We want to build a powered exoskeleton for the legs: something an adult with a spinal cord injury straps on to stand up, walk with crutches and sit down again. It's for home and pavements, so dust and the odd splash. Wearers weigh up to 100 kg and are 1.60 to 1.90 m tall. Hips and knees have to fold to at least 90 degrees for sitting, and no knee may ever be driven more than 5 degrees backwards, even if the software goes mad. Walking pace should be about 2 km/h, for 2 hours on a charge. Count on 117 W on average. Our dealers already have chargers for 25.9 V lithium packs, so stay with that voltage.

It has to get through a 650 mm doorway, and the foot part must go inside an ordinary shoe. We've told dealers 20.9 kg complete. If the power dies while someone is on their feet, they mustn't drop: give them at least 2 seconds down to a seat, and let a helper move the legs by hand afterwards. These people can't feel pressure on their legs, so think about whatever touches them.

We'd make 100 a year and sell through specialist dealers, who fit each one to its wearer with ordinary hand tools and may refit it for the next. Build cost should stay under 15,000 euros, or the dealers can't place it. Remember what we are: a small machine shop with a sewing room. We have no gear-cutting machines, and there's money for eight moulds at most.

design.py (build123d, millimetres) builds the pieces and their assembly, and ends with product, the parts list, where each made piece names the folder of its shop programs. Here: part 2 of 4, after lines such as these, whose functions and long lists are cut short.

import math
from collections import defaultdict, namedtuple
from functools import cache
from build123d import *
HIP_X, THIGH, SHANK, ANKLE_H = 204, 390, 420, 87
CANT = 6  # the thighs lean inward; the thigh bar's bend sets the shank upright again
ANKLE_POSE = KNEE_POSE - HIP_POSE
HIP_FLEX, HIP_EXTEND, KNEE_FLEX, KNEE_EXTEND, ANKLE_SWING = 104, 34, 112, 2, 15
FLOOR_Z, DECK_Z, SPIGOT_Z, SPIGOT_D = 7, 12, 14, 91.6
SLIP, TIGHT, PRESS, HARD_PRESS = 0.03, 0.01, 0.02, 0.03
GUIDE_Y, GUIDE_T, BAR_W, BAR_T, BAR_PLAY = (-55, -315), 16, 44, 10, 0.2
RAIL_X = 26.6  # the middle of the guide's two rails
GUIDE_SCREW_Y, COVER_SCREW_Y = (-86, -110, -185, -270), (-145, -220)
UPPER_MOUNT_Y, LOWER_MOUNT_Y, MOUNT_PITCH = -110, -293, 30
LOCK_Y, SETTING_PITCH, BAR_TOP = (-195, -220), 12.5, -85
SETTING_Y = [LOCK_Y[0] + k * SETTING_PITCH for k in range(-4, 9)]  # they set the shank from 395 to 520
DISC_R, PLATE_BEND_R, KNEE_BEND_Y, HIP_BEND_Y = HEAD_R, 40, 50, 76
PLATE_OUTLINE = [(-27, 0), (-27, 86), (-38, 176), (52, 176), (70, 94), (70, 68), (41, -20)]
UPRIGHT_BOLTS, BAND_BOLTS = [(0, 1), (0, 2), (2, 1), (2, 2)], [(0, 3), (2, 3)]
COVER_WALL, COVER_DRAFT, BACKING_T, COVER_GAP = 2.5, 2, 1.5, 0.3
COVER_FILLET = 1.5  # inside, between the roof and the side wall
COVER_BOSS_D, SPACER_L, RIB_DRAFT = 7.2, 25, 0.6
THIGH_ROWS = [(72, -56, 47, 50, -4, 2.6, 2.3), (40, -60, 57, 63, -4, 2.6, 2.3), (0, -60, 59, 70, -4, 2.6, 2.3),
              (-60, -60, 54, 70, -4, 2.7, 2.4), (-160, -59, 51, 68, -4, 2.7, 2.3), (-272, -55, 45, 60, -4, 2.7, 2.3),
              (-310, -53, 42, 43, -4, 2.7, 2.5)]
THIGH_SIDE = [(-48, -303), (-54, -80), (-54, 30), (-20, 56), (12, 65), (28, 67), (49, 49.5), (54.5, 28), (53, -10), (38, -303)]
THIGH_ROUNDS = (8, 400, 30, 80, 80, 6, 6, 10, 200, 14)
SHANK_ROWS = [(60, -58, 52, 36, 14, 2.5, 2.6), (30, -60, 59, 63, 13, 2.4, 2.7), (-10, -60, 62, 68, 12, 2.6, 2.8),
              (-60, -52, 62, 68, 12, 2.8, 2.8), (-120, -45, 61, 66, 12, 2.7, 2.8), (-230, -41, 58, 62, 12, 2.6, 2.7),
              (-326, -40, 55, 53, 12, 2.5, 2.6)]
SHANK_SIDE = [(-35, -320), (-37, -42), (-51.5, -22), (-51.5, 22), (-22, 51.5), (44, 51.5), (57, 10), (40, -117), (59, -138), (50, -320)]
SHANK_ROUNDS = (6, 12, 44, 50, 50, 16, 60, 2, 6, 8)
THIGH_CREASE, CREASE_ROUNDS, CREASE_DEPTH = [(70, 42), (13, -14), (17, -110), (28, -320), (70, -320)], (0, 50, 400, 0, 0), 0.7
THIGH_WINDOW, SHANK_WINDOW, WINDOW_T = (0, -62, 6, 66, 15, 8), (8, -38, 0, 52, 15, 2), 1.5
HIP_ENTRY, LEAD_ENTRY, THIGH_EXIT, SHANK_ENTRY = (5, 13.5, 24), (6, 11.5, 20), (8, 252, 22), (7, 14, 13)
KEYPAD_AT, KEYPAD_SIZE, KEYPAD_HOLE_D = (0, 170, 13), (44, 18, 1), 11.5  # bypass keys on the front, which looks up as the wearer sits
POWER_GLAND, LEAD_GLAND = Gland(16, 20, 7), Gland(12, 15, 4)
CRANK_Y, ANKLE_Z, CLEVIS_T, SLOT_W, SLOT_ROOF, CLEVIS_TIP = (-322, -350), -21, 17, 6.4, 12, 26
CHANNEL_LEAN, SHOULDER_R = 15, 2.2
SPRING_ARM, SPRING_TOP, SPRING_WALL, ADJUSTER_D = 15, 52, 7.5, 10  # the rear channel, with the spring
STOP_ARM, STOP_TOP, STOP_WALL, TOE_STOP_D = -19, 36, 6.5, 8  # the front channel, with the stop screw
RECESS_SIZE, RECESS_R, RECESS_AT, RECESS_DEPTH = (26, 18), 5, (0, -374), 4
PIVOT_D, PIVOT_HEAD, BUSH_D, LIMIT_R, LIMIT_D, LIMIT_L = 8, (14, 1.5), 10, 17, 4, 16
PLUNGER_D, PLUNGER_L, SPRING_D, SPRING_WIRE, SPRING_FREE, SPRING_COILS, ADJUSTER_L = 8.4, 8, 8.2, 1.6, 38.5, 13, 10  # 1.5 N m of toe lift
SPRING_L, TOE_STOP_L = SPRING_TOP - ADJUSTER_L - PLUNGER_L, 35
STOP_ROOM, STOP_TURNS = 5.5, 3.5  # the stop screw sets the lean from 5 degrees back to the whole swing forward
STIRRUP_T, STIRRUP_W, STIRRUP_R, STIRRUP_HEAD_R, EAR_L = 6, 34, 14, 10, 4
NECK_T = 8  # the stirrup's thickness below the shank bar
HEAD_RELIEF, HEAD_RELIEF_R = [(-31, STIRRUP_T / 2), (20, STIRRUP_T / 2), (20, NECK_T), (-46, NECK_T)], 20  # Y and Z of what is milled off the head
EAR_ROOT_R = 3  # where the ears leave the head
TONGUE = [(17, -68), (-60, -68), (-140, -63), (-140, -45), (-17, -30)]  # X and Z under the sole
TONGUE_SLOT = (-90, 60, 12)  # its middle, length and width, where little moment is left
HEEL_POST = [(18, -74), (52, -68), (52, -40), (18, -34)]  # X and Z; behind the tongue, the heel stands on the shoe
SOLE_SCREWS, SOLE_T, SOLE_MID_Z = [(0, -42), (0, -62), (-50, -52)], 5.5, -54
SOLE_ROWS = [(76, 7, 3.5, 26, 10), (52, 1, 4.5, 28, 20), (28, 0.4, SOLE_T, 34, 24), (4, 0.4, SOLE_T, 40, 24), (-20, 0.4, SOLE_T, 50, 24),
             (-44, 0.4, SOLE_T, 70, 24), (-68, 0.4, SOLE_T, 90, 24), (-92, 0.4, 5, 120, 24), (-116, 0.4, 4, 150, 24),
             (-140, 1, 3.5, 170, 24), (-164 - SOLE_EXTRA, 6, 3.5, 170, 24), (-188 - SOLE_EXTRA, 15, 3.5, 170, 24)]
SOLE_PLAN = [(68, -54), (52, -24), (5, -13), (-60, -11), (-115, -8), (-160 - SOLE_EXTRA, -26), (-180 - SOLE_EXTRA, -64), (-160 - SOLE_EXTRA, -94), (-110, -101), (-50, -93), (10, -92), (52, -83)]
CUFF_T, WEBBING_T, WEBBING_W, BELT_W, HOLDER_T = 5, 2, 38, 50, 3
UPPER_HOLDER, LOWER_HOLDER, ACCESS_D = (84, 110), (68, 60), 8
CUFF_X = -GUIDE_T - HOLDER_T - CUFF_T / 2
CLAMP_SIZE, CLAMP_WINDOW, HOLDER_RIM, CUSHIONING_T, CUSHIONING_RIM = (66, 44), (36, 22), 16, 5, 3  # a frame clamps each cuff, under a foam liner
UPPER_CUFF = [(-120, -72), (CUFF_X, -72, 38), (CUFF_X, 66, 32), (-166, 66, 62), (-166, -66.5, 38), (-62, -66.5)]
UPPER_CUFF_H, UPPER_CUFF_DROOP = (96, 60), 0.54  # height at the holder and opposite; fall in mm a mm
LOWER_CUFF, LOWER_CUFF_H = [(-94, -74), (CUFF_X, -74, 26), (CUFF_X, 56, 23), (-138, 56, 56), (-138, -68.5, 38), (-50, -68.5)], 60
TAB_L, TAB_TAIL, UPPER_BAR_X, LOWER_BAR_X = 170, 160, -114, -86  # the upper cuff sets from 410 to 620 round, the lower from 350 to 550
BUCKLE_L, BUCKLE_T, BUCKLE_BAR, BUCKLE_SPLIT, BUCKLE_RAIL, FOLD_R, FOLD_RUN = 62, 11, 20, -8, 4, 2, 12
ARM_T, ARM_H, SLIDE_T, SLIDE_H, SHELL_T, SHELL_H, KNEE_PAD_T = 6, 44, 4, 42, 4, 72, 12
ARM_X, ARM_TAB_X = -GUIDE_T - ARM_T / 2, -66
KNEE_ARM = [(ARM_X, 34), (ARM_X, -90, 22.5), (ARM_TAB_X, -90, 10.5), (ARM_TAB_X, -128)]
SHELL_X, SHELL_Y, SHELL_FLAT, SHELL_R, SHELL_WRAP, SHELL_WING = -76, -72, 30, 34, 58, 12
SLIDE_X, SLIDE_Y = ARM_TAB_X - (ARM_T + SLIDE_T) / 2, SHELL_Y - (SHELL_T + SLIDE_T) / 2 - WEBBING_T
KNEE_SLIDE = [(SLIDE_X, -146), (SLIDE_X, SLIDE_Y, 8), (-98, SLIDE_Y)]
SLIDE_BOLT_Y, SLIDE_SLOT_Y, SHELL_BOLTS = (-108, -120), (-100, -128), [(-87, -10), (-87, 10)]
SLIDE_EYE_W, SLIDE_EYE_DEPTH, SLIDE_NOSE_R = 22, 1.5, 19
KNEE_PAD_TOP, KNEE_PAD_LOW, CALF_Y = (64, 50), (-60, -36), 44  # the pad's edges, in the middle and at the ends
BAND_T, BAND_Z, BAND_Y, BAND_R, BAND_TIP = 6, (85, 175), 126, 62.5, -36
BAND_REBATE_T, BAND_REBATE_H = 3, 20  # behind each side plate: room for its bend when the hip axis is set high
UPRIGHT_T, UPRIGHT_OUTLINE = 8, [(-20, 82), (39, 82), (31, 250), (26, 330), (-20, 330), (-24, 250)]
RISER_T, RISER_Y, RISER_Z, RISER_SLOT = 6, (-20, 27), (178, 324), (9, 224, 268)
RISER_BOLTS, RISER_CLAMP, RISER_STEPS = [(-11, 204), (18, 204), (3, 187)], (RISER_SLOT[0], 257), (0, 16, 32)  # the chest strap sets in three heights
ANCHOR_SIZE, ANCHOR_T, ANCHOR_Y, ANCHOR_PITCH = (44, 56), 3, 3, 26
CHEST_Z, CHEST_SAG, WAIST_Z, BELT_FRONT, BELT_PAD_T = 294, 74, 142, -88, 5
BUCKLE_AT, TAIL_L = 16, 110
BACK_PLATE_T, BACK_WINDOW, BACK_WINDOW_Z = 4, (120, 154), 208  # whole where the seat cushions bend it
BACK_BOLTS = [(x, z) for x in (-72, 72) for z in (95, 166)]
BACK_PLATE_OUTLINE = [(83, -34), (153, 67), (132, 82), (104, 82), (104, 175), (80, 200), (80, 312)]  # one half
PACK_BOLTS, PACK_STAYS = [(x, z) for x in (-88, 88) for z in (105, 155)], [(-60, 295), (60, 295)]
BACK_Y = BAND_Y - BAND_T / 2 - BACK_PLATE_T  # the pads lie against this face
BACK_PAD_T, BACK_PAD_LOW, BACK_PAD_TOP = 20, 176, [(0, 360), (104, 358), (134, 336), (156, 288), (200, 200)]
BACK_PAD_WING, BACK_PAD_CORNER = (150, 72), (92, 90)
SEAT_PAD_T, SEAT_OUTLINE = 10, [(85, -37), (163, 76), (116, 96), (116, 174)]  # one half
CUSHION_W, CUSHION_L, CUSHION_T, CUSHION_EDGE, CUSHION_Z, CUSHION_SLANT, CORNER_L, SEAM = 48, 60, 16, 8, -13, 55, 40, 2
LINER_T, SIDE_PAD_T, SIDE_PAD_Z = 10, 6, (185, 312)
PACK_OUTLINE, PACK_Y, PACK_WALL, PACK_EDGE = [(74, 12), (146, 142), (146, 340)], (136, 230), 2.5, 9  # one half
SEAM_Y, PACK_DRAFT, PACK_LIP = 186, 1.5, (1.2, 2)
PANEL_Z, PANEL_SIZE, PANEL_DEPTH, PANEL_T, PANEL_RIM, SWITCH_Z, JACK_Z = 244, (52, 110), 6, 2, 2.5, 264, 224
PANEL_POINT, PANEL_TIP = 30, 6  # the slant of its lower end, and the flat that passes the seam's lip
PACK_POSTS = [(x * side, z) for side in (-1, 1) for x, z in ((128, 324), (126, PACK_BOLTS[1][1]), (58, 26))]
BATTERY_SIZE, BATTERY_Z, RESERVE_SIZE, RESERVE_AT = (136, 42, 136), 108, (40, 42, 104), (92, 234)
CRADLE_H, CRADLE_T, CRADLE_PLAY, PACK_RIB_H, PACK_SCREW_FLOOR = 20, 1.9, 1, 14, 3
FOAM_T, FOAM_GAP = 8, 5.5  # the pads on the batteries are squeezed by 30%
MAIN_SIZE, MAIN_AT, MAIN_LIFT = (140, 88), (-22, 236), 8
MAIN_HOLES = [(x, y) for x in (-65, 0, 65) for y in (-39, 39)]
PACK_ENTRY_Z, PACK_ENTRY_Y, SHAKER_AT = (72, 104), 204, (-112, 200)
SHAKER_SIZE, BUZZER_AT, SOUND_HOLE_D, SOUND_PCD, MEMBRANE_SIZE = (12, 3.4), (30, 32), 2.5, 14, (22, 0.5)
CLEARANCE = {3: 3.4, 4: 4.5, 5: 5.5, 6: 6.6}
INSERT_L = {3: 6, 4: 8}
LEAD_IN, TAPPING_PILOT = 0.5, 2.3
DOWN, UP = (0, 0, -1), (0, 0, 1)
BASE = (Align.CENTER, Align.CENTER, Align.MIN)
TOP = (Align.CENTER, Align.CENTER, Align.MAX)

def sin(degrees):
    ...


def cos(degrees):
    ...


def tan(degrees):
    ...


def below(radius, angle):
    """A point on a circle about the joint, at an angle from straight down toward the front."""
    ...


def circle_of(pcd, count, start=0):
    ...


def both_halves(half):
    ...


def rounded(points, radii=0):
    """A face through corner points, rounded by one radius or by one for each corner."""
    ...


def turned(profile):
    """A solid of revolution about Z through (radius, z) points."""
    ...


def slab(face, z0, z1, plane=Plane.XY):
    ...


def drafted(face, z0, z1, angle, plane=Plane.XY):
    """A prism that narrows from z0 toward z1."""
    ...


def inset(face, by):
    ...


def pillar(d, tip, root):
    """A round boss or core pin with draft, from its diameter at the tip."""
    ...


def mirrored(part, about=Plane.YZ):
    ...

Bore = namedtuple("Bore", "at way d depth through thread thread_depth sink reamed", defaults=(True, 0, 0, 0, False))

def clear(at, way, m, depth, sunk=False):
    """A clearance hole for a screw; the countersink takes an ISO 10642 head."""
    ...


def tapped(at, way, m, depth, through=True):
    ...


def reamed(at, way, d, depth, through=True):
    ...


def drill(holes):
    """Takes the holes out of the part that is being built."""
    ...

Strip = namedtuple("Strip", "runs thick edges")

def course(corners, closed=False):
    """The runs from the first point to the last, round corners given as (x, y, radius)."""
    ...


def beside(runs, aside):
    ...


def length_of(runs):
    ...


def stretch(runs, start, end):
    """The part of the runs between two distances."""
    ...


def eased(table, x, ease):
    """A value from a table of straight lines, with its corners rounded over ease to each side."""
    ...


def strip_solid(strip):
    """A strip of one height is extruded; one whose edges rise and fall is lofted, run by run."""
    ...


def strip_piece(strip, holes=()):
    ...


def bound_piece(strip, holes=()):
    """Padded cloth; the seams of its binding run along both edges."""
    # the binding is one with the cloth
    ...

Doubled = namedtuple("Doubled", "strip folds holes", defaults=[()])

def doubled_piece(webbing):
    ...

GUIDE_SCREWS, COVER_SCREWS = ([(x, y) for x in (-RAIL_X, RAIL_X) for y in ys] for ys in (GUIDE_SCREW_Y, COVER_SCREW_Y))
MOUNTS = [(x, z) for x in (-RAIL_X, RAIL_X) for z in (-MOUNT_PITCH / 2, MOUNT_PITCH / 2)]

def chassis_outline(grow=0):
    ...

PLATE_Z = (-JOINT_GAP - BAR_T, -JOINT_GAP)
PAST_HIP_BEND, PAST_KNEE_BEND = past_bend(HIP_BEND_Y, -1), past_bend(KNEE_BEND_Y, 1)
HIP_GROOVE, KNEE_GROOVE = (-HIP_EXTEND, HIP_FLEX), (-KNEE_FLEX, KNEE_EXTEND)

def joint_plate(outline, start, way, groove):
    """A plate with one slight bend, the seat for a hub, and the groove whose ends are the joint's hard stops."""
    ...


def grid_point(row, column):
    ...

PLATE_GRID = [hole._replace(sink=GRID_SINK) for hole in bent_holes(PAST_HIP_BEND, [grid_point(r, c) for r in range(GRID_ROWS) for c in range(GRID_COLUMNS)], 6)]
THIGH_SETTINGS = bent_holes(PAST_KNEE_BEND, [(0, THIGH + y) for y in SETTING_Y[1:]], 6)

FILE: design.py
def side_plate_outline():
    with BuildSketch() as outline:
        add(rounded(PLATE_OUTLINE, (0, 40, 8, 8, 40, 30, 0)))
        Circle(DISC_R)
    return outline.sketch


def thigh_bar_outline():
    with BuildSketch() as outline:
        Circle(DISC_R)
        Rectangle(BAR_W, THIGH + BAR_TOP, align=(Align.CENTER, Align.MIN))
        fillet([v for v in outline.vertices() if 1 < v.Y < DISC_R], 10)
        fillet(outline.vertices().group_by(Axis.Y)[-1], 5)
    return outline.sketch


@cache
def make_side_plate_left():
    with BuildPart() as plate:
        add(joint_plate(side_plate_outline(), HIP_BEND_Y, -1, HIP_GROOVE))
        drill(PLATE_GRID)
    return plate.part


def make_side_plate_right():
    return mirrored(make_side_plate_left())


@cache
def make_thigh_bar_left():
    with BuildPart() as bar:
        add(joint_plate(thigh_bar_outline(), KNEE_BEND_Y, 1, KNEE_GROOVE))
        drill(THIGH_SETTINGS)
    return bar.part


def make_thigh_bar_right():
    return mirrored(make_thigh_bar_left())


# ================================================================ ankle and foot
def channel(arm, along, aside=0):
    """A point by a channel of the ankle, from the pivot: arm is its distance, positive behind."""
    lean = math.copysign(CHANNEL_LEAN, arm)
    arm += math.copysign(1, arm) * aside
    return arm * cos(lean) + along * sin(lean), along * cos(lean) - arm * sin(lean)


def channel_way(arm):
    return math.copysign(sin(CHANNEL_LEAN), arm), cos(CHANNEL_LEAN), 0


def at_ankle(point, z=ANKLE_Z):
    return point[0], point[1] - SHANK, z


CLEVIS_Z = (ANKLE_Z - CLEVIS_T / 2, ANKLE_Z + CLEVIS_T / 2)
CRANK_PROFILE = [(BAR_TOP, 0), (CRANK_Y[0] - 6, 0), (CRANK_Y[1] - 6, CLEVIS_Z[1]), (-SHANK - CLEVIS_TIP - 2, CLEVIS_Z[1]),
                 (-SHANK - CLEVIS_TIP - 2, CLEVIS_Z[0]), (CRANK_Y[1], CLEVIS_Z[0]), (CRANK_Y[0] + 4, -BAR_T), (BAR_TOP, -BAR_T)]
CRANK_ROUNDS = (0, 10, 10, 0, 0, 10, 8, 0)
CHANNEL_HOLES = [tapped(at_ankle(channel(arm, top + 1)), tuple(-v for v in channel_way(arm)), m, thread + 1, through=False)._replace(depth=depth + 1)
                 for arm, top, m, depth, thread in ((SPRING_ARM, SPRING_TOP, ADJUSTER_D, SPRING_TOP + 5, ADJUSTER_L + 3),
                                                    (STOP_ARM, STOP_TOP, TOE_STOP_D, STOP_TOP + STOP_ROOM + 3, STOP_TOP + STOP_ROOM))]
SHANK_BAR_HOLES = [*[clear((0, y, 0), DOWN, 6, BAR_T) for y in SETTING_Y],
                   reamed(at_ankle((0, 0), CLEVIS_Z[1]), DOWN, PIVOT_D, CLEVIS_T),
                   reamed(at_ankle((0, -LIMIT_R), CLEVIS_Z[1]), DOWN, LIMIT_D - PRESS, CLEVIS_T)]


def shank_bar_outline():
    """The bar from the side: its clevis bulges round the spring behind and round the stop screw in front."""
    def shoulder(arm, top, wall):
        x, y = channel(arm, top, wall)
        edge = math.copysign(BAR_W / 2, arm)
        return [(edge, y + abs(x - edge) * tan(CHANNEL_LEAN)), (x, y)]

    clevis = [*shoulder(SPRING_ARM, SPRING_TOP, SPRING_WALL), channel(SPRING_ARM, -12, SPRING_WALL), (0, -CLEVIS_TIP - 2),
              channel(STOP_ARM, -6, STOP_WALL), *reversed(shoulder(STOP_ARM, STOP_TOP, STOP_WALL))]
    points = [(BAR_W / 2, BAR_TOP), *[at_ankle(p)[:2] for p in clevis], (-BAR_W / 2, BAR_TOP)]
    return rounded(points, (5, SHOULDER_R, 1, 15, 12, 15, 1, SHOULDER_R, 5))


@cache
def make_shank_bar_left():
    with BuildPart() as bar:
        add(slab(shank_bar_outline(), CLEVIS_Z[0], 0))
        add(slab(rounded(CRANK_PROFILE, CRANK_ROUNDS), -BAR_W, BAR_W, Plane.YZ), mode=Mode.INTERSECT)
        with Locations(at_ankle((0, SLOT_ROOF))):
            Box(2 * BAR_W, 2 * CLEVIS_TIP, SLOT_W, align=(Align.CENTER, Align.MAX, Align.CENTER), mode=Mode.SUBTRACT)
        with BuildSketch(Plane.XY.offset(CLEVIS_Z[1])), Locations(RECESS_AT):
            RectangleRounded(*RECESS_SIZE, RECESS_R)
        extrude(amount=-RECESS_DEPTH, mode=Mode.SUBTRACT)
        drill(SHANK_BAR_HOLES)
        drill(CHANNEL_HOLES)
    return bar.part


def make_shank_bar_right():
    return mirrored(make_shank_bar_left())


def swung(point, angle):
    return point[0] * cos(angle) - point[1] * sin(angle), point[0] * sin(angle) + point[1] * cos(angle)


STIRRUP_BEND_Y = -ANKLE_H + NECK_T + STIRRUP_R
STIRRUP_BEND_Z = -STIRRUP_T / 2 - STIRRUP_R
SOLE_Y = -ANKLE_H + NECK_T  # the footplate lies on this face
STIRRUP_HOLES = [reamed((0, 0, STIRRUP_T / 2), DOWN, BUSH_D, STIRRUP_T),
                 *[tapped((x, SOLE_Y, z), (0, -1, 0), 4, NECK_T) for x, z in SOLE_SCREWS]]


def stirrup_head():
    """As it stands, its rear ear lies square under the plunger, and its front ear under the stop screw."""
    rear = [swung(channel(SPRING_ARM, t, EAR_L + 1), ANKLE_POSE) for t in (0, -8)]
    front = [swung(channel(STOP_ARM, t, EAR_L), ANKLE_POSE) for t in (-12, 0)]
    half = STIRRUP_W / 2
    with BuildSketch() as head:
        add(rounded([(0, 0), *rear, (half, -26), (half, STIRRUP_BEND_Y), (-half, STIRRUP_BEND_Y), (-half, -26), *front], (0, 1, 4, 10, 0, 0, 10, 4, 1)))
        Circle(STIRRUP_HEAD_R)
        fillet(head.vertices().sort_by_distance((0, 0, 0))[:2], EAR_ROOT_R)
        spare = math.degrees(0.25 / LIMIT_R)
        ends = (spare - ANKLE_SWING, 0, ANKLE_SWING - spare)
        SlotArc(Edge.make_three_point_arc(*[below(LIMIT_R, a) for a in ends]), LIMIT_D + 0.6, mode=Mode.SUBTRACT)
    return head.sketch


def tongue_outline():
    half = STIRRUP_W / 2
    with BuildSketch() as outline:
        add(rounded([(half, STIRRUP_BEND_Z), *TONGUE, (-half, STIRRUP_BEND_Z)], (0, 16, 30, 8, 8, 14, 0)))
        with Locations((TONGUE_SLOT[0], SOLE_MID_Z)):
            SlotOverall(*TONGUE_SLOT[1:], mode=Mode.SUBTRACT)
    return outline.sketch


@cache
def make_stirrup_left():
    """Hardened and tempered, since the wearer's weight on the forefoot twists its neck at every step."""
    with BuildPart() as stirrup:
        extrude(Pos(0, 0, -STIRRUP_T / 2) * stirrup_head(), NECK_T, UP)
        add(slab(rounded(HEAD_RELIEF, (HEAD_RELIEF_R, 0, 0, 0)), -BAR_W, BAR_W, Plane.YZ), mode=Mode.SUBTRACT)
        revolve(stirrup.faces().sort_by(Axis.Y)[0], Axis((0, STIRRUP_BEND_Y, STIRRUP_BEND_Z), (1, 0, 0)), 90)
        add(slab(tongue_outline().face(), -SOLE_Y, ANKLE_H, Plane.XZ))
        drill(STIRRUP_HOLES)
    return stirrup.part


def make_stirrup_right():
    return mirrored(make_stirrup_left())


SOLE_TOP, SOLE_SINK = SOLE_Y + 0.6 + SOLE_T, 0.6  # the screw heads lie below the tread


@cache
def make_footplate_left():
    """An insole that thins toward its cupped heel and its raised toe."""
    sections = []
    for x, lift, thick, radius, flat in SOLE_ROWS:
        wrap = math.degrees(math.asin(min((56 - flat) / radius, 0.9)))
        reach = flat + radius * tan(wrap / 2)
        tip = (reach + (radius * tan(wrap / 2) + 12) * cos(wrap), (radius * tan(wrap / 2) + 12) * sin(wrap))
        runs = course([(-tip[0], tip[1]), (-reach, 0, radius), (reach, 0, radius), tip])
        section = strip_solid(Strip(runs, thick, (0, 1))).faces().sort_by(Axis.Z)[0].outer_wire()
        sections.append(Plane((x, SOLE_Y + lift + thick / 2, SOLE_MID_Z), x_dir=(0, 0, -1), z_dir=(1, 0, 0)) * section)
    plan = Face(Wire([Edge.make_spline([Vector(*p) for p in SOLE_PLAN], periodic=True)]))
    with BuildPart() as plate:
        add(Solid.make_loft(sections))
        add(slab(plan, 0, ANKLE_H + 5, Plane.XZ), mode=Mode.INTERSECT)
        add(slab(rounded([(TONGUE[0][0], TONGUE[-1][1]), *TONGUE], 8), -SOLE_Y - SOLE_T / 2, -SOLE_Y, Plane.XZ))  # the land that lies on the stirrup's tongue
        add(slab(rounded(HEEL_POST, 8), -SOLE_Y - SOLE_T / 2, ANKLE_H, Plane.XZ))  # level with the tongue's underside
        for x, z in SOLE_SCREWS:
            with Locations(Plane((x, SOLE_Y + 1, z), z_dir=(0, 1, 0))):
                Cylinder(8, SOLE_TOP - 1 - SOLE_Y, align=BASE)
        holes = [clear((x, SOLE_TOP, z), (0, -1, 0), 4, SOLE_T + 1, sunk=True) for x, z in SOLE_SCREWS]
        drill([hole._replace(sink=hole.sink + 2 * SOLE_SINK) for hole in holes])
    return plate.part


def make_footplate_right():
    return mirrored(make_footplate_left())


PIN_R = (PIVOT_D - SLIP) / 2
PIN_PROFILE = [(PIN_R - LEAD_IN, CLEVIS_T), (PIN_R, CLEVIS_T - LEAD_IN), (PIN_R, 0), (PIVOT_HEAD[0] / 2, 0),
               (PIVOT_HEAD[0] / 2, LEAD_IN - PIVOT_HEAD[1]), (PIVOT_HEAD[0] / 2 - LEAD_IN, -PIVOT_HEAD[1])]
PIN_HOLE = tapped((0, 0, CLEVIS_T), DOWN, 5, 10, through=False)
BUSH_R, BUSH_BORE = (BUSH_D + HARD_PRESS) / 2, PIVOT_D + 0.02
BUSH_PROFILE = [(BUSH_R - 0.3, STIRRUP_T), (BUSH_R, STIRRUP_T - 0.3), (BUSH_R, 0)]


def make_ankle_pin():
    with BuildPart() as pin:
        add(turned([(0, CLEVIS_T), *PIN_PROFILE, (0, -PIVOT_HEAD[1])]))
        drill([PIN_HOLE])
    return pin.part


def make_ankle_bush():
    with BuildPart() as bush:
        add(turned([(BUSH_BORE / 2, STIRRUP_T), *BUSH_PROFILE, (BUSH_BORE / 2, 0)]))
    return bush.part


def make_plunger():
    with BuildPart() as plunger:
        with Locations((0, 0, PLUNGER_D / 2)):
            Sphere(PLUNGER_D / 2, arc_size2=0, align=TOP)
            Cylinder(PLUNGER_D / 2, PLUNGER_L - PLUNGER_D / 2, align=BASE)
    return plunger.part


def make_ankle_spring():
    return tube(SPRING_D - 2 * SPRING_WIRE, SPRING_D, SPRING_L)


# ================================================================ covers
def row_at(rows, y):
    return [eased([(row[0], row[k]) for row in reversed(rows)], y, 24) for k in range(1, 7)]


def skin_z(rows, x, y):
    """The height of a cover's outer face."""
    front, rear, thick, crown, full_front, full_rear = row_at(rows, y)
    half, full = (crown - front, full_front) if x < crown else (rear - crown, full_rear)
    return thick * (1 - abs((x - crown) / half) ** full) ** (1 / full)


def cover_loft(rows, wall):
    """The crowned body of a cover, or with a wall the room in it."""
    sections = []
    for k in range(21):
        y = rows[0][0] + (rows[-1][0] - rows[0][0]) * k / 20
        front, rear, thick, crown, full_front, full_rear = row_at(rows, y)
        points = []
        for angle in (0, 6, 16, 30, 45, 60, 75, 90, 105, 120, 135, 150, 164, 174, 180):
            half, full = (rear - crown, full_rear) if angle < 90 else (crown - front, full_front)
            scale = (abs(cos(angle)) ** full + abs(sin(angle)) ** full) ** (-1 / full)
            points.append(Vector(crown + (half - wall) * scale * cos(angle), y, (thick - wall) * scale * sin(angle)))
        arch = Edge.make_spline(points, parameters=[0, 6, 16, 30, 45, 60, 75, 90, 105, 120, 135, 150, 164, 174, 180])
        sections.append(Wire([arch, Edge.make_line(points[-1], points[0])]))
    return Solid.make_loft(sections)


def window_outline(window, grow=0):
    length, width, slant = window[3] / 2 + grow, window[4] / 2 + grow, window[5] / 2
    return rounded([(-width, -length - slant), (width, -length + slant), (width, length + slant), (-width, length - slant)], 3 + grow)


def window_seat(rows, window):
    """The floor of a window's recess, which follows the cover's slope."""
    x, y, lean, length, width = window[:5]
    ends = [Vector(px, py, skin_z(rows, px, py)) for px, py in ((x - k * length / 2 * sin(-lean), y + k * length / 2 * cos(lean)) for k in (1, -1))]
    across = Vector(width, 0, skin_z(rows, x + width / 2, y) - skin_z(rows, x - width / 2, y))
    normal = across.cross(ends[0] - ends[1]).normalized()
    return Plane((ends[0] + ends[1]) / 2 - normal * (WINDOW_T - 0.2), x_dir=(ends[0] - ends[1]).cross(normal), z_dir=normal)


def wall_plane(start, end, along, height, draft, plane=Plane.XY):
    """A place on a drafted wall, whose foot runs clockwise from start to end."""
    ahead = (Vector(end) - Vector(start)).normalized()
    out = Vector(-ahead.Y, ahead.X)
    origin = Vector(start) + ahead * along + Vector(0, 0, height) - out * height * tan(draft)
    return Plane(plane.location * Plane(origin, x_dir=ahead, z_dir=out * cos(draft) + Vector(0, 0, sin(draft))).location)


def on_cover(side, place):
    corner, along, z = place
    return wall_plane(side[corner], side[corner + 1], along, z - BACKING_T, COVER_DRAFT, Plane.XY.offset(BACKING_T))


def wall_hole(plane, d):
    return Bore(tuple(plane.origin), tuple(-plane.z_dir), d, COVER_WALL)


Cover = namedtuple("Cover", "rows side rounds window entries crease")
THIGH_COVER = Cover(THIGH_ROWS, THIGH_SIDE, THIGH_ROUNDS, THIGH_WINDOW, {HIP_ENTRY: POWER_GLAND, LEAD_ENTRY: LEAD_GLAND, THIGH_EXIT: POWER_GLAND}, THIGH_CREASE)
SHANK_COVER = Cover(SHANK_ROWS, SHANK_SIDE, SHANK_ROUNDS, SHANK_WINDOW, {SHANK_ENTRY: POWER_GLAND}, None)
KEYPAD_SEAT, BOSS_Z = on_cover(THIGH_SIDE, KEYPAD_AT), FLOOR_Z + SPACER_L


def gland_holes(cover):
    return [wall_hole(on_cover(cover.side, entry), gland.thread + 0.2) for entry, gland in cover.entries.items()]


THIGH_COVER_HOLES, SHANK_COVER_HOLES = [*gland_holes(THIGH_COVER), wall_hole(KEYPAD_SEAT, KEYPAD_HOLE_D)], gland_holes(SHANK_COVER)


def cover_body(cover, wall):
    """A cover's solid form, or with a wall the room in it."""
    return cover_loft(cover.rows, 1.08 * wall) & drafted(inset(rounded(cover.side, cover.rounds), wall), BACKING_T, 75, COVER_DRAFT)


def cover_moulding(cover):
    """A shell that drops over a drive unit and stands on four spacers."""
    seat = window_seat(cover.rows, cover.window)
    with BuildPart() as hollow:
        add(cover_body(cover, COVER_WALL))
        fillet(hollow.faces().sort_by(Axis.Z)[-1].edges(), COVER_FILLET)
        with Locations(*COVER_SCREWS):
            add(pillar(COVER_BOSS_D, BOSS_Z, 75), mode=Mode.SUBTRACT)
        add(drafted(window_outline(cover.window, 4), 3, -1.8, 20, seat), mode=Mode.SUBTRACT)
    with BuildPart() as shell:
        add(cover_body(cover, 0))
        if cover.crease:
            add(slab(rounded(cover.crease, CREASE_ROUNDS), 0, 75) - cover_loft(cover.rows, CREASE_DEPTH), mode=Mode.SUBTRACT)
        add(hollow.part, mode=Mode.SUBTRACT)
        add(drafted(window_outline(cover.window, 0.2), 0, 6, -8, seat), mode=Mode.SUBTRACT)
        for x, y in COVER_SCREWS:
            end = min(skin_z(cover.rows, x + dx, y) for dx in (-1.7, 1.7)) - COVER_WALL
            with Locations((x, y, BOSS_Z)):
                Cylinder(2, INSERT_L[3], align=BASE, mode=Mode.SUBTRACT)
                add(pillar(3.3, max(end - BOSS_Z, INSERT_L[3] + 1), 0), mode=Mode.SUBTRACT)
    return shell.part


def drilled(moulding, holes):
    with BuildPart() as piece:
        add(moulding)
        drill(holes)
    return piece.part


@cache
def make_thigh_cover_left():
    return drilled(cover_moulding(THIGH_COVER), THIGH_COVER_HOLES)


def make_thigh_cover_right():
    return mirrored(make_thigh_cover_left())


@cache
def make_shank_cover_left():
    return drilled(cover_moulding(SHANK_COVER), SHANK_COVER_HOLES)


def make_shank_cover_right():
    return mirrored(make_shank_cover_left())


def backing_outline(cover):
    """Closes a cover's inner side round the chassis."""
    with BuildSketch() as outline:
        add(rounded(cover.side, cover.rounds))
        add(chassis_outline(COVER_GAP), mode=Mode.SUBTRACT)
    return outline.sketch


def make_thigh_backing():
    return flat_piece(backing_outline(THIGH_COVER), BACKING_T)


def make_shank_backing():
    return flat_piece(backing_outline(SHANK_COVER), BACKING_T)


def flat_piece(outline, thick, holes=()):
    with BuildPart() as piece:
        extrude(outline, thick)
        if holes:
            drill(holes)
    return piece.part


def make_thigh_window():
    return flat_piece(window_outline(THIGH_WINDOW), WINDOW_T)


def make_shank_window():
    return flat_piece(window_outline(SHANK_WINDOW), WINDOW_T)


# ================================================================ cuffs and knee bracket
OUTWARD, INWARD, FORWARD, BACKWARD = (1, 0, 0), (-1, 0, 0), (0, -1, 0), (0, 1, 0)
COVER_ACCESS = [(x, COVER_SCREW_Y[0] - UPPER_MOUNT_Y) for x in (-RAIL_X, RAIL_X)]  # the cover's screws come out through cuff and holder


def holder_outline(size, access=()):
    """A plate under a cuff; the access holes are there both ways up."""
    with BuildSketch() as outline:
        RectangleRounded(*size, 6)
        RectangleRounded(CLAMP_WINDOW[0], size[1] - 2 * HOLDER_RIM, 6, mode=Mode.SUBTRACT)
        with Locations(*MOUNTS):
            Circle(CLEARANCE[4] / 2, mode=Mode.SUBTRACT)
        for x, y in access:
            with Locations((x, y), (x, -y)):
                Circle(ACCESS_D / 2, mode=Mode.SUBTRACT)
    return outline.sketch


def make_upper_cuff_holder():
    return flat_piece(holder_outline(UPPER_HOLDER, COVER_ACCESS), HOLDER_T)


def make_lower_cuff_holder():
    return flat_piece(holder_outline(LOWER_HOLDER), HOLDER_T)


CLAMP_HOLES = [clear((*p, HOLDER_T), DOWN, 4, HOLDER_T, sunk=True) for p in MOUNTS]


def clamp_outline():
    with BuildSketch() as outline:
        RectangleRounded(*CLAMP_SIZE, 6)
        RectangleRounded(*CLAMP_WINDOW, 6, mode=Mode.SUBTRACT)
    return outline.sketch


def make_cuff_clamp():
    """Grips a cuff against its holder, with the screws flush."""
    return flat_piece(clamp_outline(), HOLDER_T, CLAMP_HOLES)


def cushioning_outline(size):
    """Foam that covers a plate on the wearer's side."""
    with BuildSketch() as outline:
        RectangleRounded(*(side + 2 * CUSHIONING_RIM for side in size), 8)
    return outline.sketch


def make_cuff_liner():
    return flat_piece(cushioning_outline(CLAMP_SIZE), CUSHIONING_T)


def make_anchor_pad():
    return flat_piece(cushioning_outline(ANCHOR_SIZE), CUSHIONING_T)


def cuff_middle(x):
    return UPPER_CUFF_DROOP * (x - CUFF_X) - 13


def upper_cuff_edges(x, y):
    share = (x - CUFF_X) / (UPPER_CUFF[3][0] - CUFF_X)
    half = (UPPER_CUFF_H[0] + share * (UPPER_CUFF_H[1] - UPPER_CUFF_H[0])) / 2
    return cuff_middle(x) - half, cuff_middle(x) + half


def tab_of(cuff, bar_x, edges):
    """The webbing that is sewn on the back of a cuff and runs round its free end to the buckle."""
    out, (_, front), (inner, back, back_r), (*_, front_r) = (CUFF_T + WEBBING_T) / 2, cuff[0], cuff[3], cuff[4]
    runs = course([(CUFF_X, back + out), (inner - out, back + out, back_r + out), (inner - out, front - out, front_r + out), (bar_x + FOLD_RUN, front - out)])
    end = length_of(runs)
    return Doubled(Strip(stretch(runs, end - FOLD_RUN - TAB_L, end), WEBBING_T, edges), [(TAB_L, 1, TAB_TAIL)])


def mount_holes(x, mounts, thick):
    return [clear((x - thick / 2, y, z), OUTWARD, 4, thick)._replace(at=(x - thick / 2 - 0.5, y, z), depth=thick + 1) for y, z in mounts]


UPPER_CUFF_STRIP = Strip(course(UPPER_CUFF), CUFF_T, upper_cuff_edges)
LOWER_CUFF_STRIP = Strip(course(LOWER_CUFF), CUFF_T, (-LOWER_CUFF_H / 2, LOWER_CUFF_H / 2))
UPPER_TAB = tab_of(UPPER_CUFF, UPPER_BAR_X, lambda x, y: (cuff_middle(x) - WEBBING_W / 2, cuff_middle(x) + WEBBING_W / 2))
LOWER_TAB = tab_of(LOWER_CUFF, LOWER_BAR_X, (-WEBBING_W / 2, WEBBING_W / 2))
UPPER_CUFF_HOLES = mount_holes(CUFF_X, MOUNTS, CUFF_T) + [hole._replace(d=ACCESS_D) for hole in mount_holes(CUFF_X, COVER_ACCESS, CUFF_T)]
LOWER_CUFF_HOLES = mount_holes(CUFF_X, MOUNTS, CUFF_T)


@cache
def make_upper_cuff_left():
    return bound_piece(UPPER_CUFF_STRIP, UPPER_CUFF_HOLES)


def make_upper_cuff_right():
    return mirrored(make_upper_cuff_left())


@cache
def make_upper_tab_left():
    return doubled_piece(UPPER_TAB)


def make_upper_tab_right():
    return mirrored(make_upper_tab_left())


def make_lower_cuff():
    return bound_piece(LOWER_CUFF_STRIP, LOWER_CUFF_HOLES)


def make_lower_tab():
    return doubled_piece(LOWER_TAB)


def shell_corner(side, along=0, out=0):
    """A point on the line of a wing of the knee shell; side is 1 outward."""
    corner = SHELL_FLAT / 2 + SHELL_R * tan(SHELL_WRAP / 2)
    return (SHELL_X + side * (corner + along * cos(SHELL_WRAP) + out * sin(SHELL_WRAP)),
            SHELL_Y + along * sin(SHELL_WRAP) - out * cos(SHELL_WRAP))


def shell_runs(wing):
    reach = SHELL_R * tan(SHELL_WRAP / 2) + wing
    return course([shell_corner(-1, reach), (*shell_corner(-1), SHELL_R), (*shell_corner(1), SHELL_R), shell_corner(1, reach)])


def knee_pad_edges(x, y):
    share = ((x - SHELL_X) / 50) ** 2
    return [middle + share * (end - middle) for middle, end in (KNEE_PAD_LOW, KNEE_PAD_TOP)]


CALF_X, STUB_OUT, CALF_BAR_AT = ARM_X - (ARM_T + WEBBING_T) / 2, (SHELL_T + WEBBING_T) / 2, 34
CALF_TURN, ANCHOR_HOLES = shell_corner(-1, 46, STUB_OUT), [(-ANCHOR_PITCH / 2, 0), (ANCHOR_PITCH / 2, 0)]
ARM_STRIP = Strip(course(KNEE_ARM), ARM_T, (-ARM_H / 2, ARM_H / 2))
SLIDE_STRIP = Strip(course(KNEE_SLIDE), SLIDE_T, (-SLIDE_H / 2, SLIDE_H / 2))
SHELL_STRIP = Strip(shell_runs(SHELL_WING), SHELL_T, (-SHELL_H / 2, SHELL_H / 2))
KNEE_PAD_STRIP = Strip(beside(shell_runs(SHELL_WING + 8), (SHELL_T + KNEE_PAD_T) / 2), KNEE_PAD_T, knee_pad_edges)
CALF_STRIP = Strip(course([(CALF_X, -38), (CALF_X, CALF_Y, 22), (CALF_TURN[0], CALF_Y, 50), (*CALF_TURN, 25),
                           shell_corner(-1, CALF_BAR_AT - FOLD_RUN, STUB_OUT)]), WEBBING_T, (-BELT_W / 2, BELT_W / 2))
STUB_RUNS = beside(SHELL_STRIP.runs, -STUB_OUT)
CALF_STUB_STRIP = Strip(stretch(STUB_RUNS, 4, length_of(STUB_RUNS) / 2 + 4), WEBBING_T, CALF_STRIP.edges)
CALF_STUB_HOLES = [clear((x, SHELL_Y - STUB_OUT - WEBBING_T / 2, z), BACKWARD, 4, WEBBING_T) for x, z in SHELL_BOLTS]
ARM_HOLES = [*[clear((ARM_X - ARM_T / 2, y, z), OUTWARD, 4, ARM_T, sunk=True) for y, z in MOUNTS],
             *[tapped((ARM_X - ARM_T / 2, y, z), OUTWARD, 4, ARM_T) for y, z in ANCHOR_HOLES],
             *[tapped((ARM_TAB_X - ARM_T / 2, y, 0), OUTWARD, 6, ARM_T) for y in SLIDE_BOLT_Y]]
SLIDE_HOLES = [clear((x, SLIDE_Y - SLIDE_T / 2, z), BACKWARD, 4, SLIDE_T) for x, z in SHELL_BOLTS]
SHELL_HOLES = [tapped((x, SHELL_Y - SHELL_T / 2, z), BACKWARD, 4, SHELL_T) for x, z in SHELL_BOLTS]

CALF_STRAP = Doubled(CALF_STRIP, [(length_of(CALF_STRIP.runs) - FOLD_RUN, 1, TAIL_L)], mount_holes(CALF_X, ANCHOR_HOLES, WEBBING_T))


def make_knee_arm():
    return strip_piece(ARM_STRIP, ARM_HOLES)


def make_knee_slide():
    """Sets the knee pad fore and aft: two screws clamp it through the slot in its sunk eye."""
    with BuildPart() as slide:
        add(strip_piece(SLIDE_STRIP, SLIDE_HOLES))
        fillet(slide.faces().sort_by(Axis.Y)[0].edges().filter_by(Axis.X), SLIDE_NOSE_R)
        for width, depth in ((CLEARANCE[6], SLIDE_T), (SLIDE_EYE_W, SLIDE_EYE_DEPTH)):
            with BuildSketch(Plane.YZ.offset(SLIDE_X - SLIDE_T / 2)), Locations((sum(SLIDE_SLOT_Y) / 2, 0)):
                SlotCenterToCenter(SLIDE_SLOT_Y[0] - SLIDE_SLOT_Y[1], width)
            extrude(amount=depth, mode=Mode.SUBTRACT)
    return slide.part


def make_knee_shell():
    return strip_piece(SHELL_STRIP, SHELL_HOLES)


def make_knee_pad():
    return strip_piece(KNEE_PAD_STRIP)


def make_calf_strap():
    return doubled_piece(CALF_STRAP)


def make_calf_stub():
    """Clamped between shell and slide; it carries the buckle's socket."""
    return strip_piece(CALF_STUB_STRIP, CALF_STUB_HOLES)


# ================================================================ trunk
def leg_axes(side):
    """A leg's axes at its hip, upright: side is 1 on the left."""
    return Plane((side * HIP_X, 0, 0), x_dir=(0, side, 0), z_dir=(side, 0, 0)).location


def on_side_plate(row, column, z=PLATE_Z[0]):
    """Where a hole of the left side plate's grid lies in the trunk."""
    return tuple((leg_axes(1) * Rot(CANT, 0, 0) * PAST_HIP_BEND * Pos(*grid_point(row, column), z)).position)


BAND_X = on_side_plate(0, 0)[0]  # the band's outer face
UPRIGHT_X = BAND_X - BAND_T - UPRIGHT_T  # the upright's inner face
RISER_X = UPRIGHT_X + UPRIGHT_T


def across_trunk(half):
    """Corners from the wearer's right to the left, from those of the left half."""
    return [(-x, *rest) for x, *rest in half] + half[::-1]


BAND_STRIP = Strip(course(across_trunk([(BAND_X - BAND_T / 2, BAND_TIP), (BAND_X - BAND_T / 2, BAND_Y, BAND_R)])), BAND_T, BAND_Z)
BAND_HOLES = [*[make((side * BAND_X, *on_side_plate(*hole)[1:]), (-side, 0, 0), 6, BAND_T)
                for side in (-1, 1) for make, holes in ((clear, UPRIGHT_BOLTS), (tapped, BAND_BOLTS)) for hole in holes],
              *[clear((x, BAND_Y + BAND_T / 2, z), FORWARD, 4, BAND_T) for x, z in PACK_BOLTS],
              *[tapped((x, BAND_Y + BAND_T / 2, z), FORWARD, 5, BAND_T) for x, z in BACK_BOLTS]]


def make_pelvic_band():
    """The hips' opposed peak torques twist it to 120 MPa, two fifths of its yield in shear."""
    with BuildPart() as band:
        add(strip_piece(BAND_STRIP, BAND_HOLES))
        with BuildSketch(Plane.XY.offset(BAND_Z[0])) as rebates:
            with Locations((BAND_X - BAND_REBATE_T, BAND_TIP)):
                Rectangle(BAND_T, BAND_Y - BAND_TIP, align=(Align.MIN, Align.MIN))
            mirror(about=Plane.YZ)
        extrude(rebates.sketch, BAND_REBATE_H, mode=Mode.SUBTRACT)
    return band.part


UPRIGHT_HOLES = [*[tapped((*on_side_plate(*hole)[1:], UPRIGHT_T), DOWN, 6, UPRIGHT_T) for hole in UPRIGHT_BOLTS],
                 *[tapped((y, z + step, UPRIGHT_T), DOWN, 4, UPRIGHT_T) for y, z in RISER_BOLTS for step in RISER_STEPS],
                 tapped((*RISER_CLAMP, UPRIGHT_T), DOWN, 6, UPRIGHT_T),
                 *[tapped((ANCHOR_Y + y, WAIST_Z, UPRIGHT_T), DOWN, 4, UPRIGHT_T) for y, _ in ANCHOR_HOLES]]
RISER_HOLES = [*[clear((*p, RISER_T), DOWN, 4, RISER_T) for p in RISER_BOLTS],
               *[tapped((ANCHOR_Y + y, CHEST_Z, RISER_T), DOWN, 4, RISER_T) for y, _ in ANCHOR_HOLES]]
ANCHOR_SINKS = [clear((*p, ANCHOR_T), DOWN, 4, ANCHOR_T, sunk=True) for p in ANCHOR_HOLES]


def upright_outline():
    return rounded(UPRIGHT_OUTLINE, (4, 4, 200, 10, 10, 200))


def riser_outline():
    with BuildSketch() as outline:
        with Locations((sum(RISER_Y) / 2, sum(RISER_Z) / 2)):
            RectangleRounded(RISER_Y[1] - RISER_Y[0], RISER_Z[1] - RISER_Z[0], 8)
        with Locations((RISER_SLOT[0], sum(RISER_SLOT[1:]) / 2)):
            SlotCenterToCenter(RISER_SLOT[2] - RISER_SLOT[1], 7, rotation=90, mode=Mode.SUBTRACT)
    return outline.sketch


def anchor_outline():
    with BuildSketch() as outline:
        RectangleRounded(*ANCHOR_SIZE, 8)
        SlotOverall(ANCHOR_SIZE[1] - 14, 8, rotation=90, mode=Mode.SUBTRACT)
    return outline.sketch


def make_upright():
    return flat_piece(upright_outline(), UPRIGHT_T, UPRIGHT_HOLES)


def make_riser():
    """Carries the chest strap on the upright's outer face."""
    return flat_piece(riser_outline(), RISER_T, RISER_HOLES)


def make_strap_anchor():
    return flat_piece(anchor_outline(), ANCHOR_T, ANCHOR_SINKS)


BACK_PLATE_HOLES = [clear((*p, BACK_PLATE_T), DOWN, m, BACK_PLATE_T, sunk=True) for m, points in ((4, PACK_BOLTS + PACK_STAYS), (5, BACK_BOLTS)) for p in points]


def back_plate_outline():
    with BuildSketch() as outline:
        add(rounded(both_halves(BACK_PLATE_OUTLINE), 8))
        with Locations((0, BACK_WINDOW_Z)):
            RectangleRounded(*BACK_WINDOW, 15, mode=Mode.SUBTRACT)
    return outline.sketch


def make_back_plate():
    return flat_piece(back_plate_outline(), BACK_PLATE_T, BACK_PLATE_HOLES)


def seat_pad_outline():
    return rounded(both_halves(SEAT_OUTLINE), 10)


def make_seat_pad():
    return flat_piece(seat_pad_outline(), SEAT_PAD_T)


def cushion_outline():
    return rounded(both_halves([(CUSHION_L / 2, -CUSHION_W / 2), (CUSHION_L / 2, CUSHION_W / 2)]), CUSHION_EDGE + 1)


def corner_cushion_outline():
    half, lean = CUSHION_W / 2, CUSHION_SLANT / 2
    arm = [swung((CORNER_L, y), lean) for y in (-half, half)]
    points = [(0, -half / cos(lean)), *arm, (0, half / cos(lean)), *[(-x, y) for x, y in reversed(arm)]]
    return rounded(points, (24, *[CUSHION_EDGE + 1] * 2, 20, *[CUSHION_EDGE + 1] * 2))


def cushion(outline):
    with BuildPart() as pad:
        extrude(outline, CUSHION_T)
        fillet(pad.edges().group_by(Axis.Z)[-1], CUSHION_EDGE)
    return pad.part


def make_cushion():
    return cushion(cushion_outline())


def make_corner_cushion():
    return cushion(corner_cushion_outline())


def chest_middle(x):
    return CHEST_Z - CHEST_SAG * (1 - (x / CHEST_X) ** 2)


def belt_pad(belt, ends, edges):
    runs = beside(belt.runs, (WEBBING_T + BELT_PAD_T) / 2)
    return Strip(stretch(runs, ends, length_of(runs) - ends), BELT_PAD_T, edges)


def belt_parts(belt, x, z):
    """A belt has a buckle at each side: gives the stub on the right with its holes, and the long strap, which is doubled through both plugs."""
    bar, total = length_of(belt.runs[:2]) + BUCKLE_AT + BUCKLE_BAR, length_of(belt.runs)
    stub = belt._replace(runs=stretch(belt.runs, 0, bar - BUCKLE_BAR))
    strap = belt._replace(runs=stretch(belt.runs, bar - FOLD_RUN, total - bar + FOLD_RUN))
    folds = [(FOLD_RUN, -1, TAIL_L), (length_of(strap.runs) - FOLD_RUN, 1, TAIL_L)]
    return (stub, mount_holes(-x, [(ANCHOR_Y + y, z) for y, _ in ANCHOR_HOLES], WEBBING_T)), Doubled(strap, folds)


CHEST_X, WAIST_X, BELT_END = RISER_X + RISER_T + WEBBING_T / 2, UPRIGHT_X - WEBBING_T / 2, ANCHOR_Y + ANCHOR_SIZE[0] / 2
CHEST_STRIP = Strip(course(across_trunk([(CHEST_X, BELT_END), (CHEST_X, -28, 16), (112, BELT_FRONT, 90)])), WEBBING_T,
                    lambda x, y: (chest_middle(x) - BELT_W / 2, chest_middle(x) + BELT_W / 2))
WAIST_STRIP = Strip(course(across_trunk([(WAIST_X, BELT_END), (WAIST_X, -48, 20), (130, BELT_FRONT, 44)])), WEBBING_T,
                    (WAIST_Z - BELT_W / 2, WAIST_Z + BELT_W / 2))
CHEST_PAD_STRIP = belt_pad(CHEST_STRIP, 104, lambda x, y: (WAIST_Z + 33 + (x / 44) ** 2, chest_middle(x) + BELT_W / 2 + 3))
WAIST_PAD_STRIP = belt_pad(WAIST_STRIP, 84, (WAIST_Z - 29, WAIST_Z + 29))
(CHEST_STUB, CHEST_STRAP), (WAIST_STUB, WAIST_STRAP) = belt_parts(CHEST_STRIP, CHEST_X, CHEST_Z), belt_parts(WAIST_STRIP, WAIST_X, WAIST_Z)
BACK_PAD_STRIP = Strip(course(across_trunk([BACK_PAD_WING, (BACK_PAD_CORNER[0], BACK_Y - BACK_PAD_T / 2, BACK_PAD_CORNER[1])])), BACK_PAD_T,
                       lambda x, y: (BACK_PAD_LOW, eased(BACK_PAD_TOP, abs(x), 14)))
LINER_RUNS = beside(BAND_STRIP.runs, -(BAND_T + LINER_T) / 2)
LINER_STRIP = Strip(stretch(LINER_RUNS, length_of(LINER_RUNS) - 208, length_of(LINER_RUNS) - 82), LINER_T, (-44, 44))
SIDE_PAD_X = UPRIGHT_X - SIDE_PAD_T / 2
SIDE_PAD_STRIP = Strip(course([(SIDE_PAD_X, 14), (SIDE_PAD_X, 76, 40), (134, 104)]), SIDE_PAD_T,
                       ((SIDE_PAD_Z[0] - SIDE_PAD_Z[1]) / 2, (SIDE_PAD_Z[1] - SIDE_PAD_Z[0]) / 2))


def make_chest_strap():
    return doubled_piece(CHEST_STRAP)


def make_chest_stub():
    return strip_piece(*CHEST_STUB)


def make_chest_stub_left():
    return mirrored(make_chest_stub())


def make_waist_strap():
    return doubled_piece(WAIST_STRAP)


def make_waist_stub():
    return strip_piece(*WAIST_STUB)


def make_chest_pad():
    return bound_piece(CHEST_PAD_STRIP)


def make_waist_pad():
    return strip_piece(WAIST_PAD_STRIP)


def make_back_pad():
    return strip_piece(BACK_PAD_STRIP)


def make_band_liner():
    return strip_piece(LINER_STRIP)


def make_side_pad():
    return strip_piece(SIDE_PAD_STRIP)


# ================================================================ waist pack
PACK_FLOOR, PACK_ROOF, PACK_X = PACK_Y[0] + PACK_WALL, PACK_Y[1] - PACK_WALL, PACK_OUTLINE[1][0]
BATTERIES = [(BATTERY_SIZE, (0, BATTERY_Z)), (RESERVE_SIZE, RESERVE_AT)]
MAIN_PLACE = Plane((MAIN_AT[0], PACK_FLOOR + MAIN_LIFT, MAIN_AT[1]), x_dir=INWARD, z_dir=BACKWARD).location
MAIN_POSTS = [(MAIN_AT[0] - x, MAIN_AT[1] + y) for x, y in MAIN_HOLES]
PANEL_X = PACK_X - PANEL_DEPTH
ALONG_Y = Plane((0, 0, 0), x_dir=INWARD, z_dir=BACKWARD)
TOWARD_FRONT, TOWARD_REAR = Plane.XZ.offset(-SEAM_Y), ALONG_Y.offset(SEAM_Y)


def pack_entry(side, z):
    low, high = ((-side * x, z) for x, z in PACK_OUTLINE[:2])
    start, end = (low, high)[::side]
    return wall_plane(start, end, math.dist(low, high) * (z - start[1]) / (end[1] - start[1]), PACK_ENTRY_Y - SEAM_Y, PACK_DRAFT, TOWARD_REAR)


PACK_ENTRIES, PACK_GLANDS = [pack_entry(side, z) for side in (1, -1) for z in PACK_ENTRY_Z], (POWER_GLAND, LEAD_GLAND) * 2
SOUND_AT = (MAIN_AT[0] - BUZZER_AT[0], MAIN_AT[1] + BUZZER_AT[1])
SOUND_HOLES = [Bore((SOUND_AT[0] + x, PACK_Y[1], SOUND_AT[1] + z), tuple(FORWARD), SOUND_HOLE_D, PACK_WALL)
               for x, z in [(0, 0), *circle_of(SOUND_PCD, 6)]]
PACK_HOLES = [wall_hole(entry, gland.thread + 0.2) for entry, gland in zip(PACK_ENTRIES, PACK_GLANDS)] + SOUND_HOLES


def pillars(points, d, tip, root, mode=Mode.ADD):
    """Bosses or cored holes along y, at places (x, z)."""
    add([Pos(x, 0, z) * ALONG_Y.location * pillar(d, tip, root) for x, z in points], mode=mode)


def insert_seats(points, d, mouth, way):
    add([Solid.make_cylinder((d + 1) / 2, INSERT_L[d], Plane((x, mouth, z), z_dir=way)) for x, z in points], mode=Mode.SUBTRACT)


def rib_frame(width, height, at, y, rise):
    """Four ribs round a rectangle, on a floor at y; a negative rise points forward."""
    inside = Pos(at) * rounded(both_halves([(width / 2, -height / 2), (width / 2, height / 2)]), 2)
    add(drafted(inset(inside, -CRADLE_T), -y, -y - rise, RIB_DRAFT, Plane.XZ) - drafted(inside, -y, -y - rise, -RIB_DRAFT, Plane.XZ))


def bolt_ribs():
    """They lead the pull of the pack's bolts from its floor into the cradle and the side walls."""
    start, half = (BATTERY_SIZE[0] + CRADLE_PLAY + CRADLE_T) / 2, CRADLE_T / 2
    outlines = [[(math.copysign(along, x), z + aside) for along, aside in ((start, -half), (PACK_X, -half), (PACK_X, half), (start, half))] for x, z in PACK_BOLTS]
    return [drafted(rounded(outline), -PACK_FLOOR, -PACK_FLOOR - PACK_RIB_H, RIB_DRAFT, Plane.XZ) for outline in outlines]


def pack_outline(wall):
    return inset(rounded(both_halves(PACK_OUTLINE), (16, 60, 14, 14, 60, 16)), wall)


def pack_body(toward, wall):
    """One half of the pack's solid form, or with a wall the room in it."""
    depth = abs(PACK_Y[toward is TOWARD_REAR] - SEAM_Y) - wall
    with BuildPart() as body:
        add(drafted(pack_outline(wall), 0, depth, PACK_DRAFT, toward))
        fillet(body.faces().sort_by(Axis((0, 0, 0), toward.z_dir))[-1].edges(), PACK_EDGE - wall)
    return body.part


def panel_outline(grow):
    """Its lower end is pointed, and its upper end slants from the seam, for the halves to draw."""
    half, high, tip = PANEL_SIZE[0] / 2 + grow, PANEL_SIZE[1] / 2 + grow, PANEL_TIP / 2 + grow * tan(PANEL_POINT / 2)
    upper, lower = high - half * tan(2 * PACK_DRAFT), (half - tip) * tan(PANEL_POINT) - high
    corners = [(tip, -high), (half, lower), (half, upper), (0, high), (-half, upper), (-half, lower), (-tip, -high)]
    return rounded(corners, (0, 12 + grow, 12 + grow, 0, 12 + grow, 12 + grow, 0))


def panel_notches(beyond=1):
    return [slab(Pos(SEAM_Y, PANEL_Z) * panel_outline(0), side * PANEL_X, side * (PACK_X + beyond), Plane.YZ) for side in (-1, 1)]


@cache
def make_pack_front():
    """The half on the band: battery cradles, posts for the main board, and the bosses that hold the pack."""
    with BuildPart() as shell:
        add(pack_body(TOWARD_FRONT, 0))
        add(pack_body(TOWARD_FRONT, PACK_WALL), mode=Mode.SUBTRACT)
        add(slab(pack_outline(PACK_WALL - PACK_LIP[0]) - pack_outline(PACK_WALL), 0, PACK_LIP[1], TOWARD_REAR))
        add(panel_notches(), mode=Mode.SUBTRACT)
        for (width, _, height), at in BATTERIES:
            rib_frame(width + CRADLE_PLAY, height + CRADLE_PLAY, at, PACK_FLOOR, CRADLE_H)
        add([rib & pack_body(TOWARD_FRONT, 1) for rib in bolt_ribs()])
        for points, d, top in ((PACK_POSTS, 4, SEAM_Y), (MAIN_POSTS, 3, PACK_FLOOR + MAIN_LIFT)):
            pillars(points, 2 * d + 0.6, top, PACK_FLOOR)
            pillars(points, d + 0.1, PACK_FLOOR, top - INSERT_L[d], Mode.SUBTRACT)
            insert_seats(points, d, top, FORWARD)
        for points, face in ((PACK_BOLTS, BAND_Y + BAND_T / 2), (PACK_STAYS, BAND_Y - BAND_T / 2)):
            pillars(points, 10, face, PACK_Y[0])
            pillars(points, 4.4, PACK_Y[0] + 1.1, face, Mode.SUBTRACT)
            insert_seats(points, 4, face, BACKWARD)
    return shell.part


def pack_rear_moulding():
    """The lid, with the sunk screw bosses and the ribs that press the batteries."""
    with BuildPart() as shell:
        add(pack_body(TOWARD_REAR, 0))
        add(pack_body(TOWARD_REAR, PACK_WALL), mode=Mode.SUBTRACT)
        add(slab(pack_outline(PACK_WALL - PACK_LIP[0] - 0.15), 0, PACK_LIP[1] + 0.2, TOWARD_REAR), mode=Mode.SUBTRACT)
        add(panel_notches(), mode=Mode.SUBTRACT)
        pillars(PACK_POSTS, 11.4, SEAM_Y, PACK_ROOF + 1)
        pillars(PACK_POSTS, 8, SEAM_Y + PACK_SCREW_FLOOR, PACK_Y[1], Mode.SUBTRACT)
        pillars(PACK_POSTS, CLEARANCE[4], SEAM_Y + PACK_SCREW_FLOOR, SEAM_Y, Mode.SUBTRACT)
        for (width, depth, height), at in BATTERIES:
            rib_frame(width - 16, height - 16, at, PACK_ROOF, PACK_FLOOR + depth + FOAM_GAP - PACK_ROOF)
    return shell.part


def make_pack_rear():
    return drilled(pack_rear_moulding(), PACK_HOLES)


@cache
def make_blank_panel():
    """A sunk panel, caught by its groove between the halves of the pack; z = 0 on the pack's side."""
    groove = PACK_WALL + 1.1
    with BuildPart() as panel:
        add(slab(panel_outline(-0.25), -PANEL_DEPTH - PANEL_T, 0))
        add(slab(panel_outline(PANEL_RIM), 0, 1.2))
        add(slab(panel_outline(PANEL_RIM), -groove - 1.5, -groove))
        add(slab(panel_outline(-PANEL_T), -PANEL_DEPTH, 2), mode=Mode.SUBTRACT)
    return panel.part


def make_switch_panel():
    with BuildPart() as panel:
        add(make_blank_panel())
        with BuildSketch():
            with Locations((0, SWITCH_Z - PANEL_Z)):
                Rectangle(12.9, 19.2)  # the rocker switch's panel cut-out
            with Locations((0, JACK_Z - PANEL_Z)):
                Circle(4.15)  # the socket's M8 neck
        extrude(amount=-2 * PANEL_DEPTH, mode=Mode.SUBTRACT)
    return panel.part


def battery_pad_outline(size):
    return rounded(both_halves([(size[0] / 2 - 4, 4 - size[2] / 2), (size[0] / 2 - 4, size[2] / 2 - 4)]), 3)


def make_battery_pad():
    return flat_piece(battery_pad_outline(BATTERY_SIZE), FOAM_T)


def make_reserve_pad():
    return flat_piece(battery_pad_outline(RESERVE_SIZE), FOAM_T)


# ================================================================ bought parts
def tube(bore, outside, length):
    with BuildPart() as part:
        Cylinder(outside / 2, length, align=BASE)
        if bore:
            Cylinder(bore / 2, length, align=BASE, mode=Mode.SUBTRACT)
    return part.part


def block(size, radius=0):
    with BuildPart() as part:
        Box(*size, align=BASE)
        if radius:
            fillet(part.edges().filter_by(Axis.Z), radius)
    return part.part


def screw(head, d, length, key, top, socket):
    """A screw from its head's outline, with a hexagon socket."""
    with BuildPart() as part:
        add(turned([(0, top), *head, (d / 2, d / 10 - length), (d * 0.4, -length), (0, -length)]))
        with BuildSketch(Plane.XY.offset(top)):
            RegularPolygon(key / 2, 6, major_radius=False)
        extrude(amount=-socket, mode=Mode.SUBTRACT)
    return part.part


def cap_screw(d, length):
    r, key = {3: (2.75, 2.5), 4: (3.5, 3)}[d]
    return screw([(0.9 * r, d), (r, 0.9 * d), (r, 0), (d / 2, 0)], d, length, key, d, 0.55 * d)


def sunk_screw(d, length):
    return screw([(1.12 * d, 0), (d / 2, -0.62 * d)], d, length, {3: 2, 4: 2.5, 5: 3, 6: 4}[d], 0, 0.44 * d)


def button_screw(d, length):
    r, key, high = {4: (3.8, 2.5, 2.2), 5: (4.75, 3, 2.75), 6: (5.25, 4, 3.3)}[d]
    return screw([(0.48 * r, high), (0.9 * r, 0.42 * high), (r, 0.15 * high), (r, 0), (d / 2, 0)], d, length, key, high, 0.6 * high)


def set_screw(d, length):
    return screw([(d / 2, 0)], d, length, d / 2, 0, 0.45 * d)


def tapping_screw(length):
    with BuildPart() as part:
        add(turned([(0, 2.4), (1.8, 2.4), (2.75, 1.4), (2.75, 0), (1.45, 0), (1.45, 2.3 - length), (0.3, -length), (0, -length)]))
    return part.part


def dowel(d, length):
    with BuildPart() as part:
        Cylinder(d / 2, length, align=BASE)
        chamfer(part.edges().filter_by(GeomType.CIRCLE), d / 10)
    return part.part


def insert(d):
    with BuildPart() as part:
        Cylinder((d + 1) / 2, INSERT_L[d], align=TOP)
        Cylinder(d / 2, INSERT_L[d], align=TOP, mode=Mode.SUBTRACT)
    return part.part
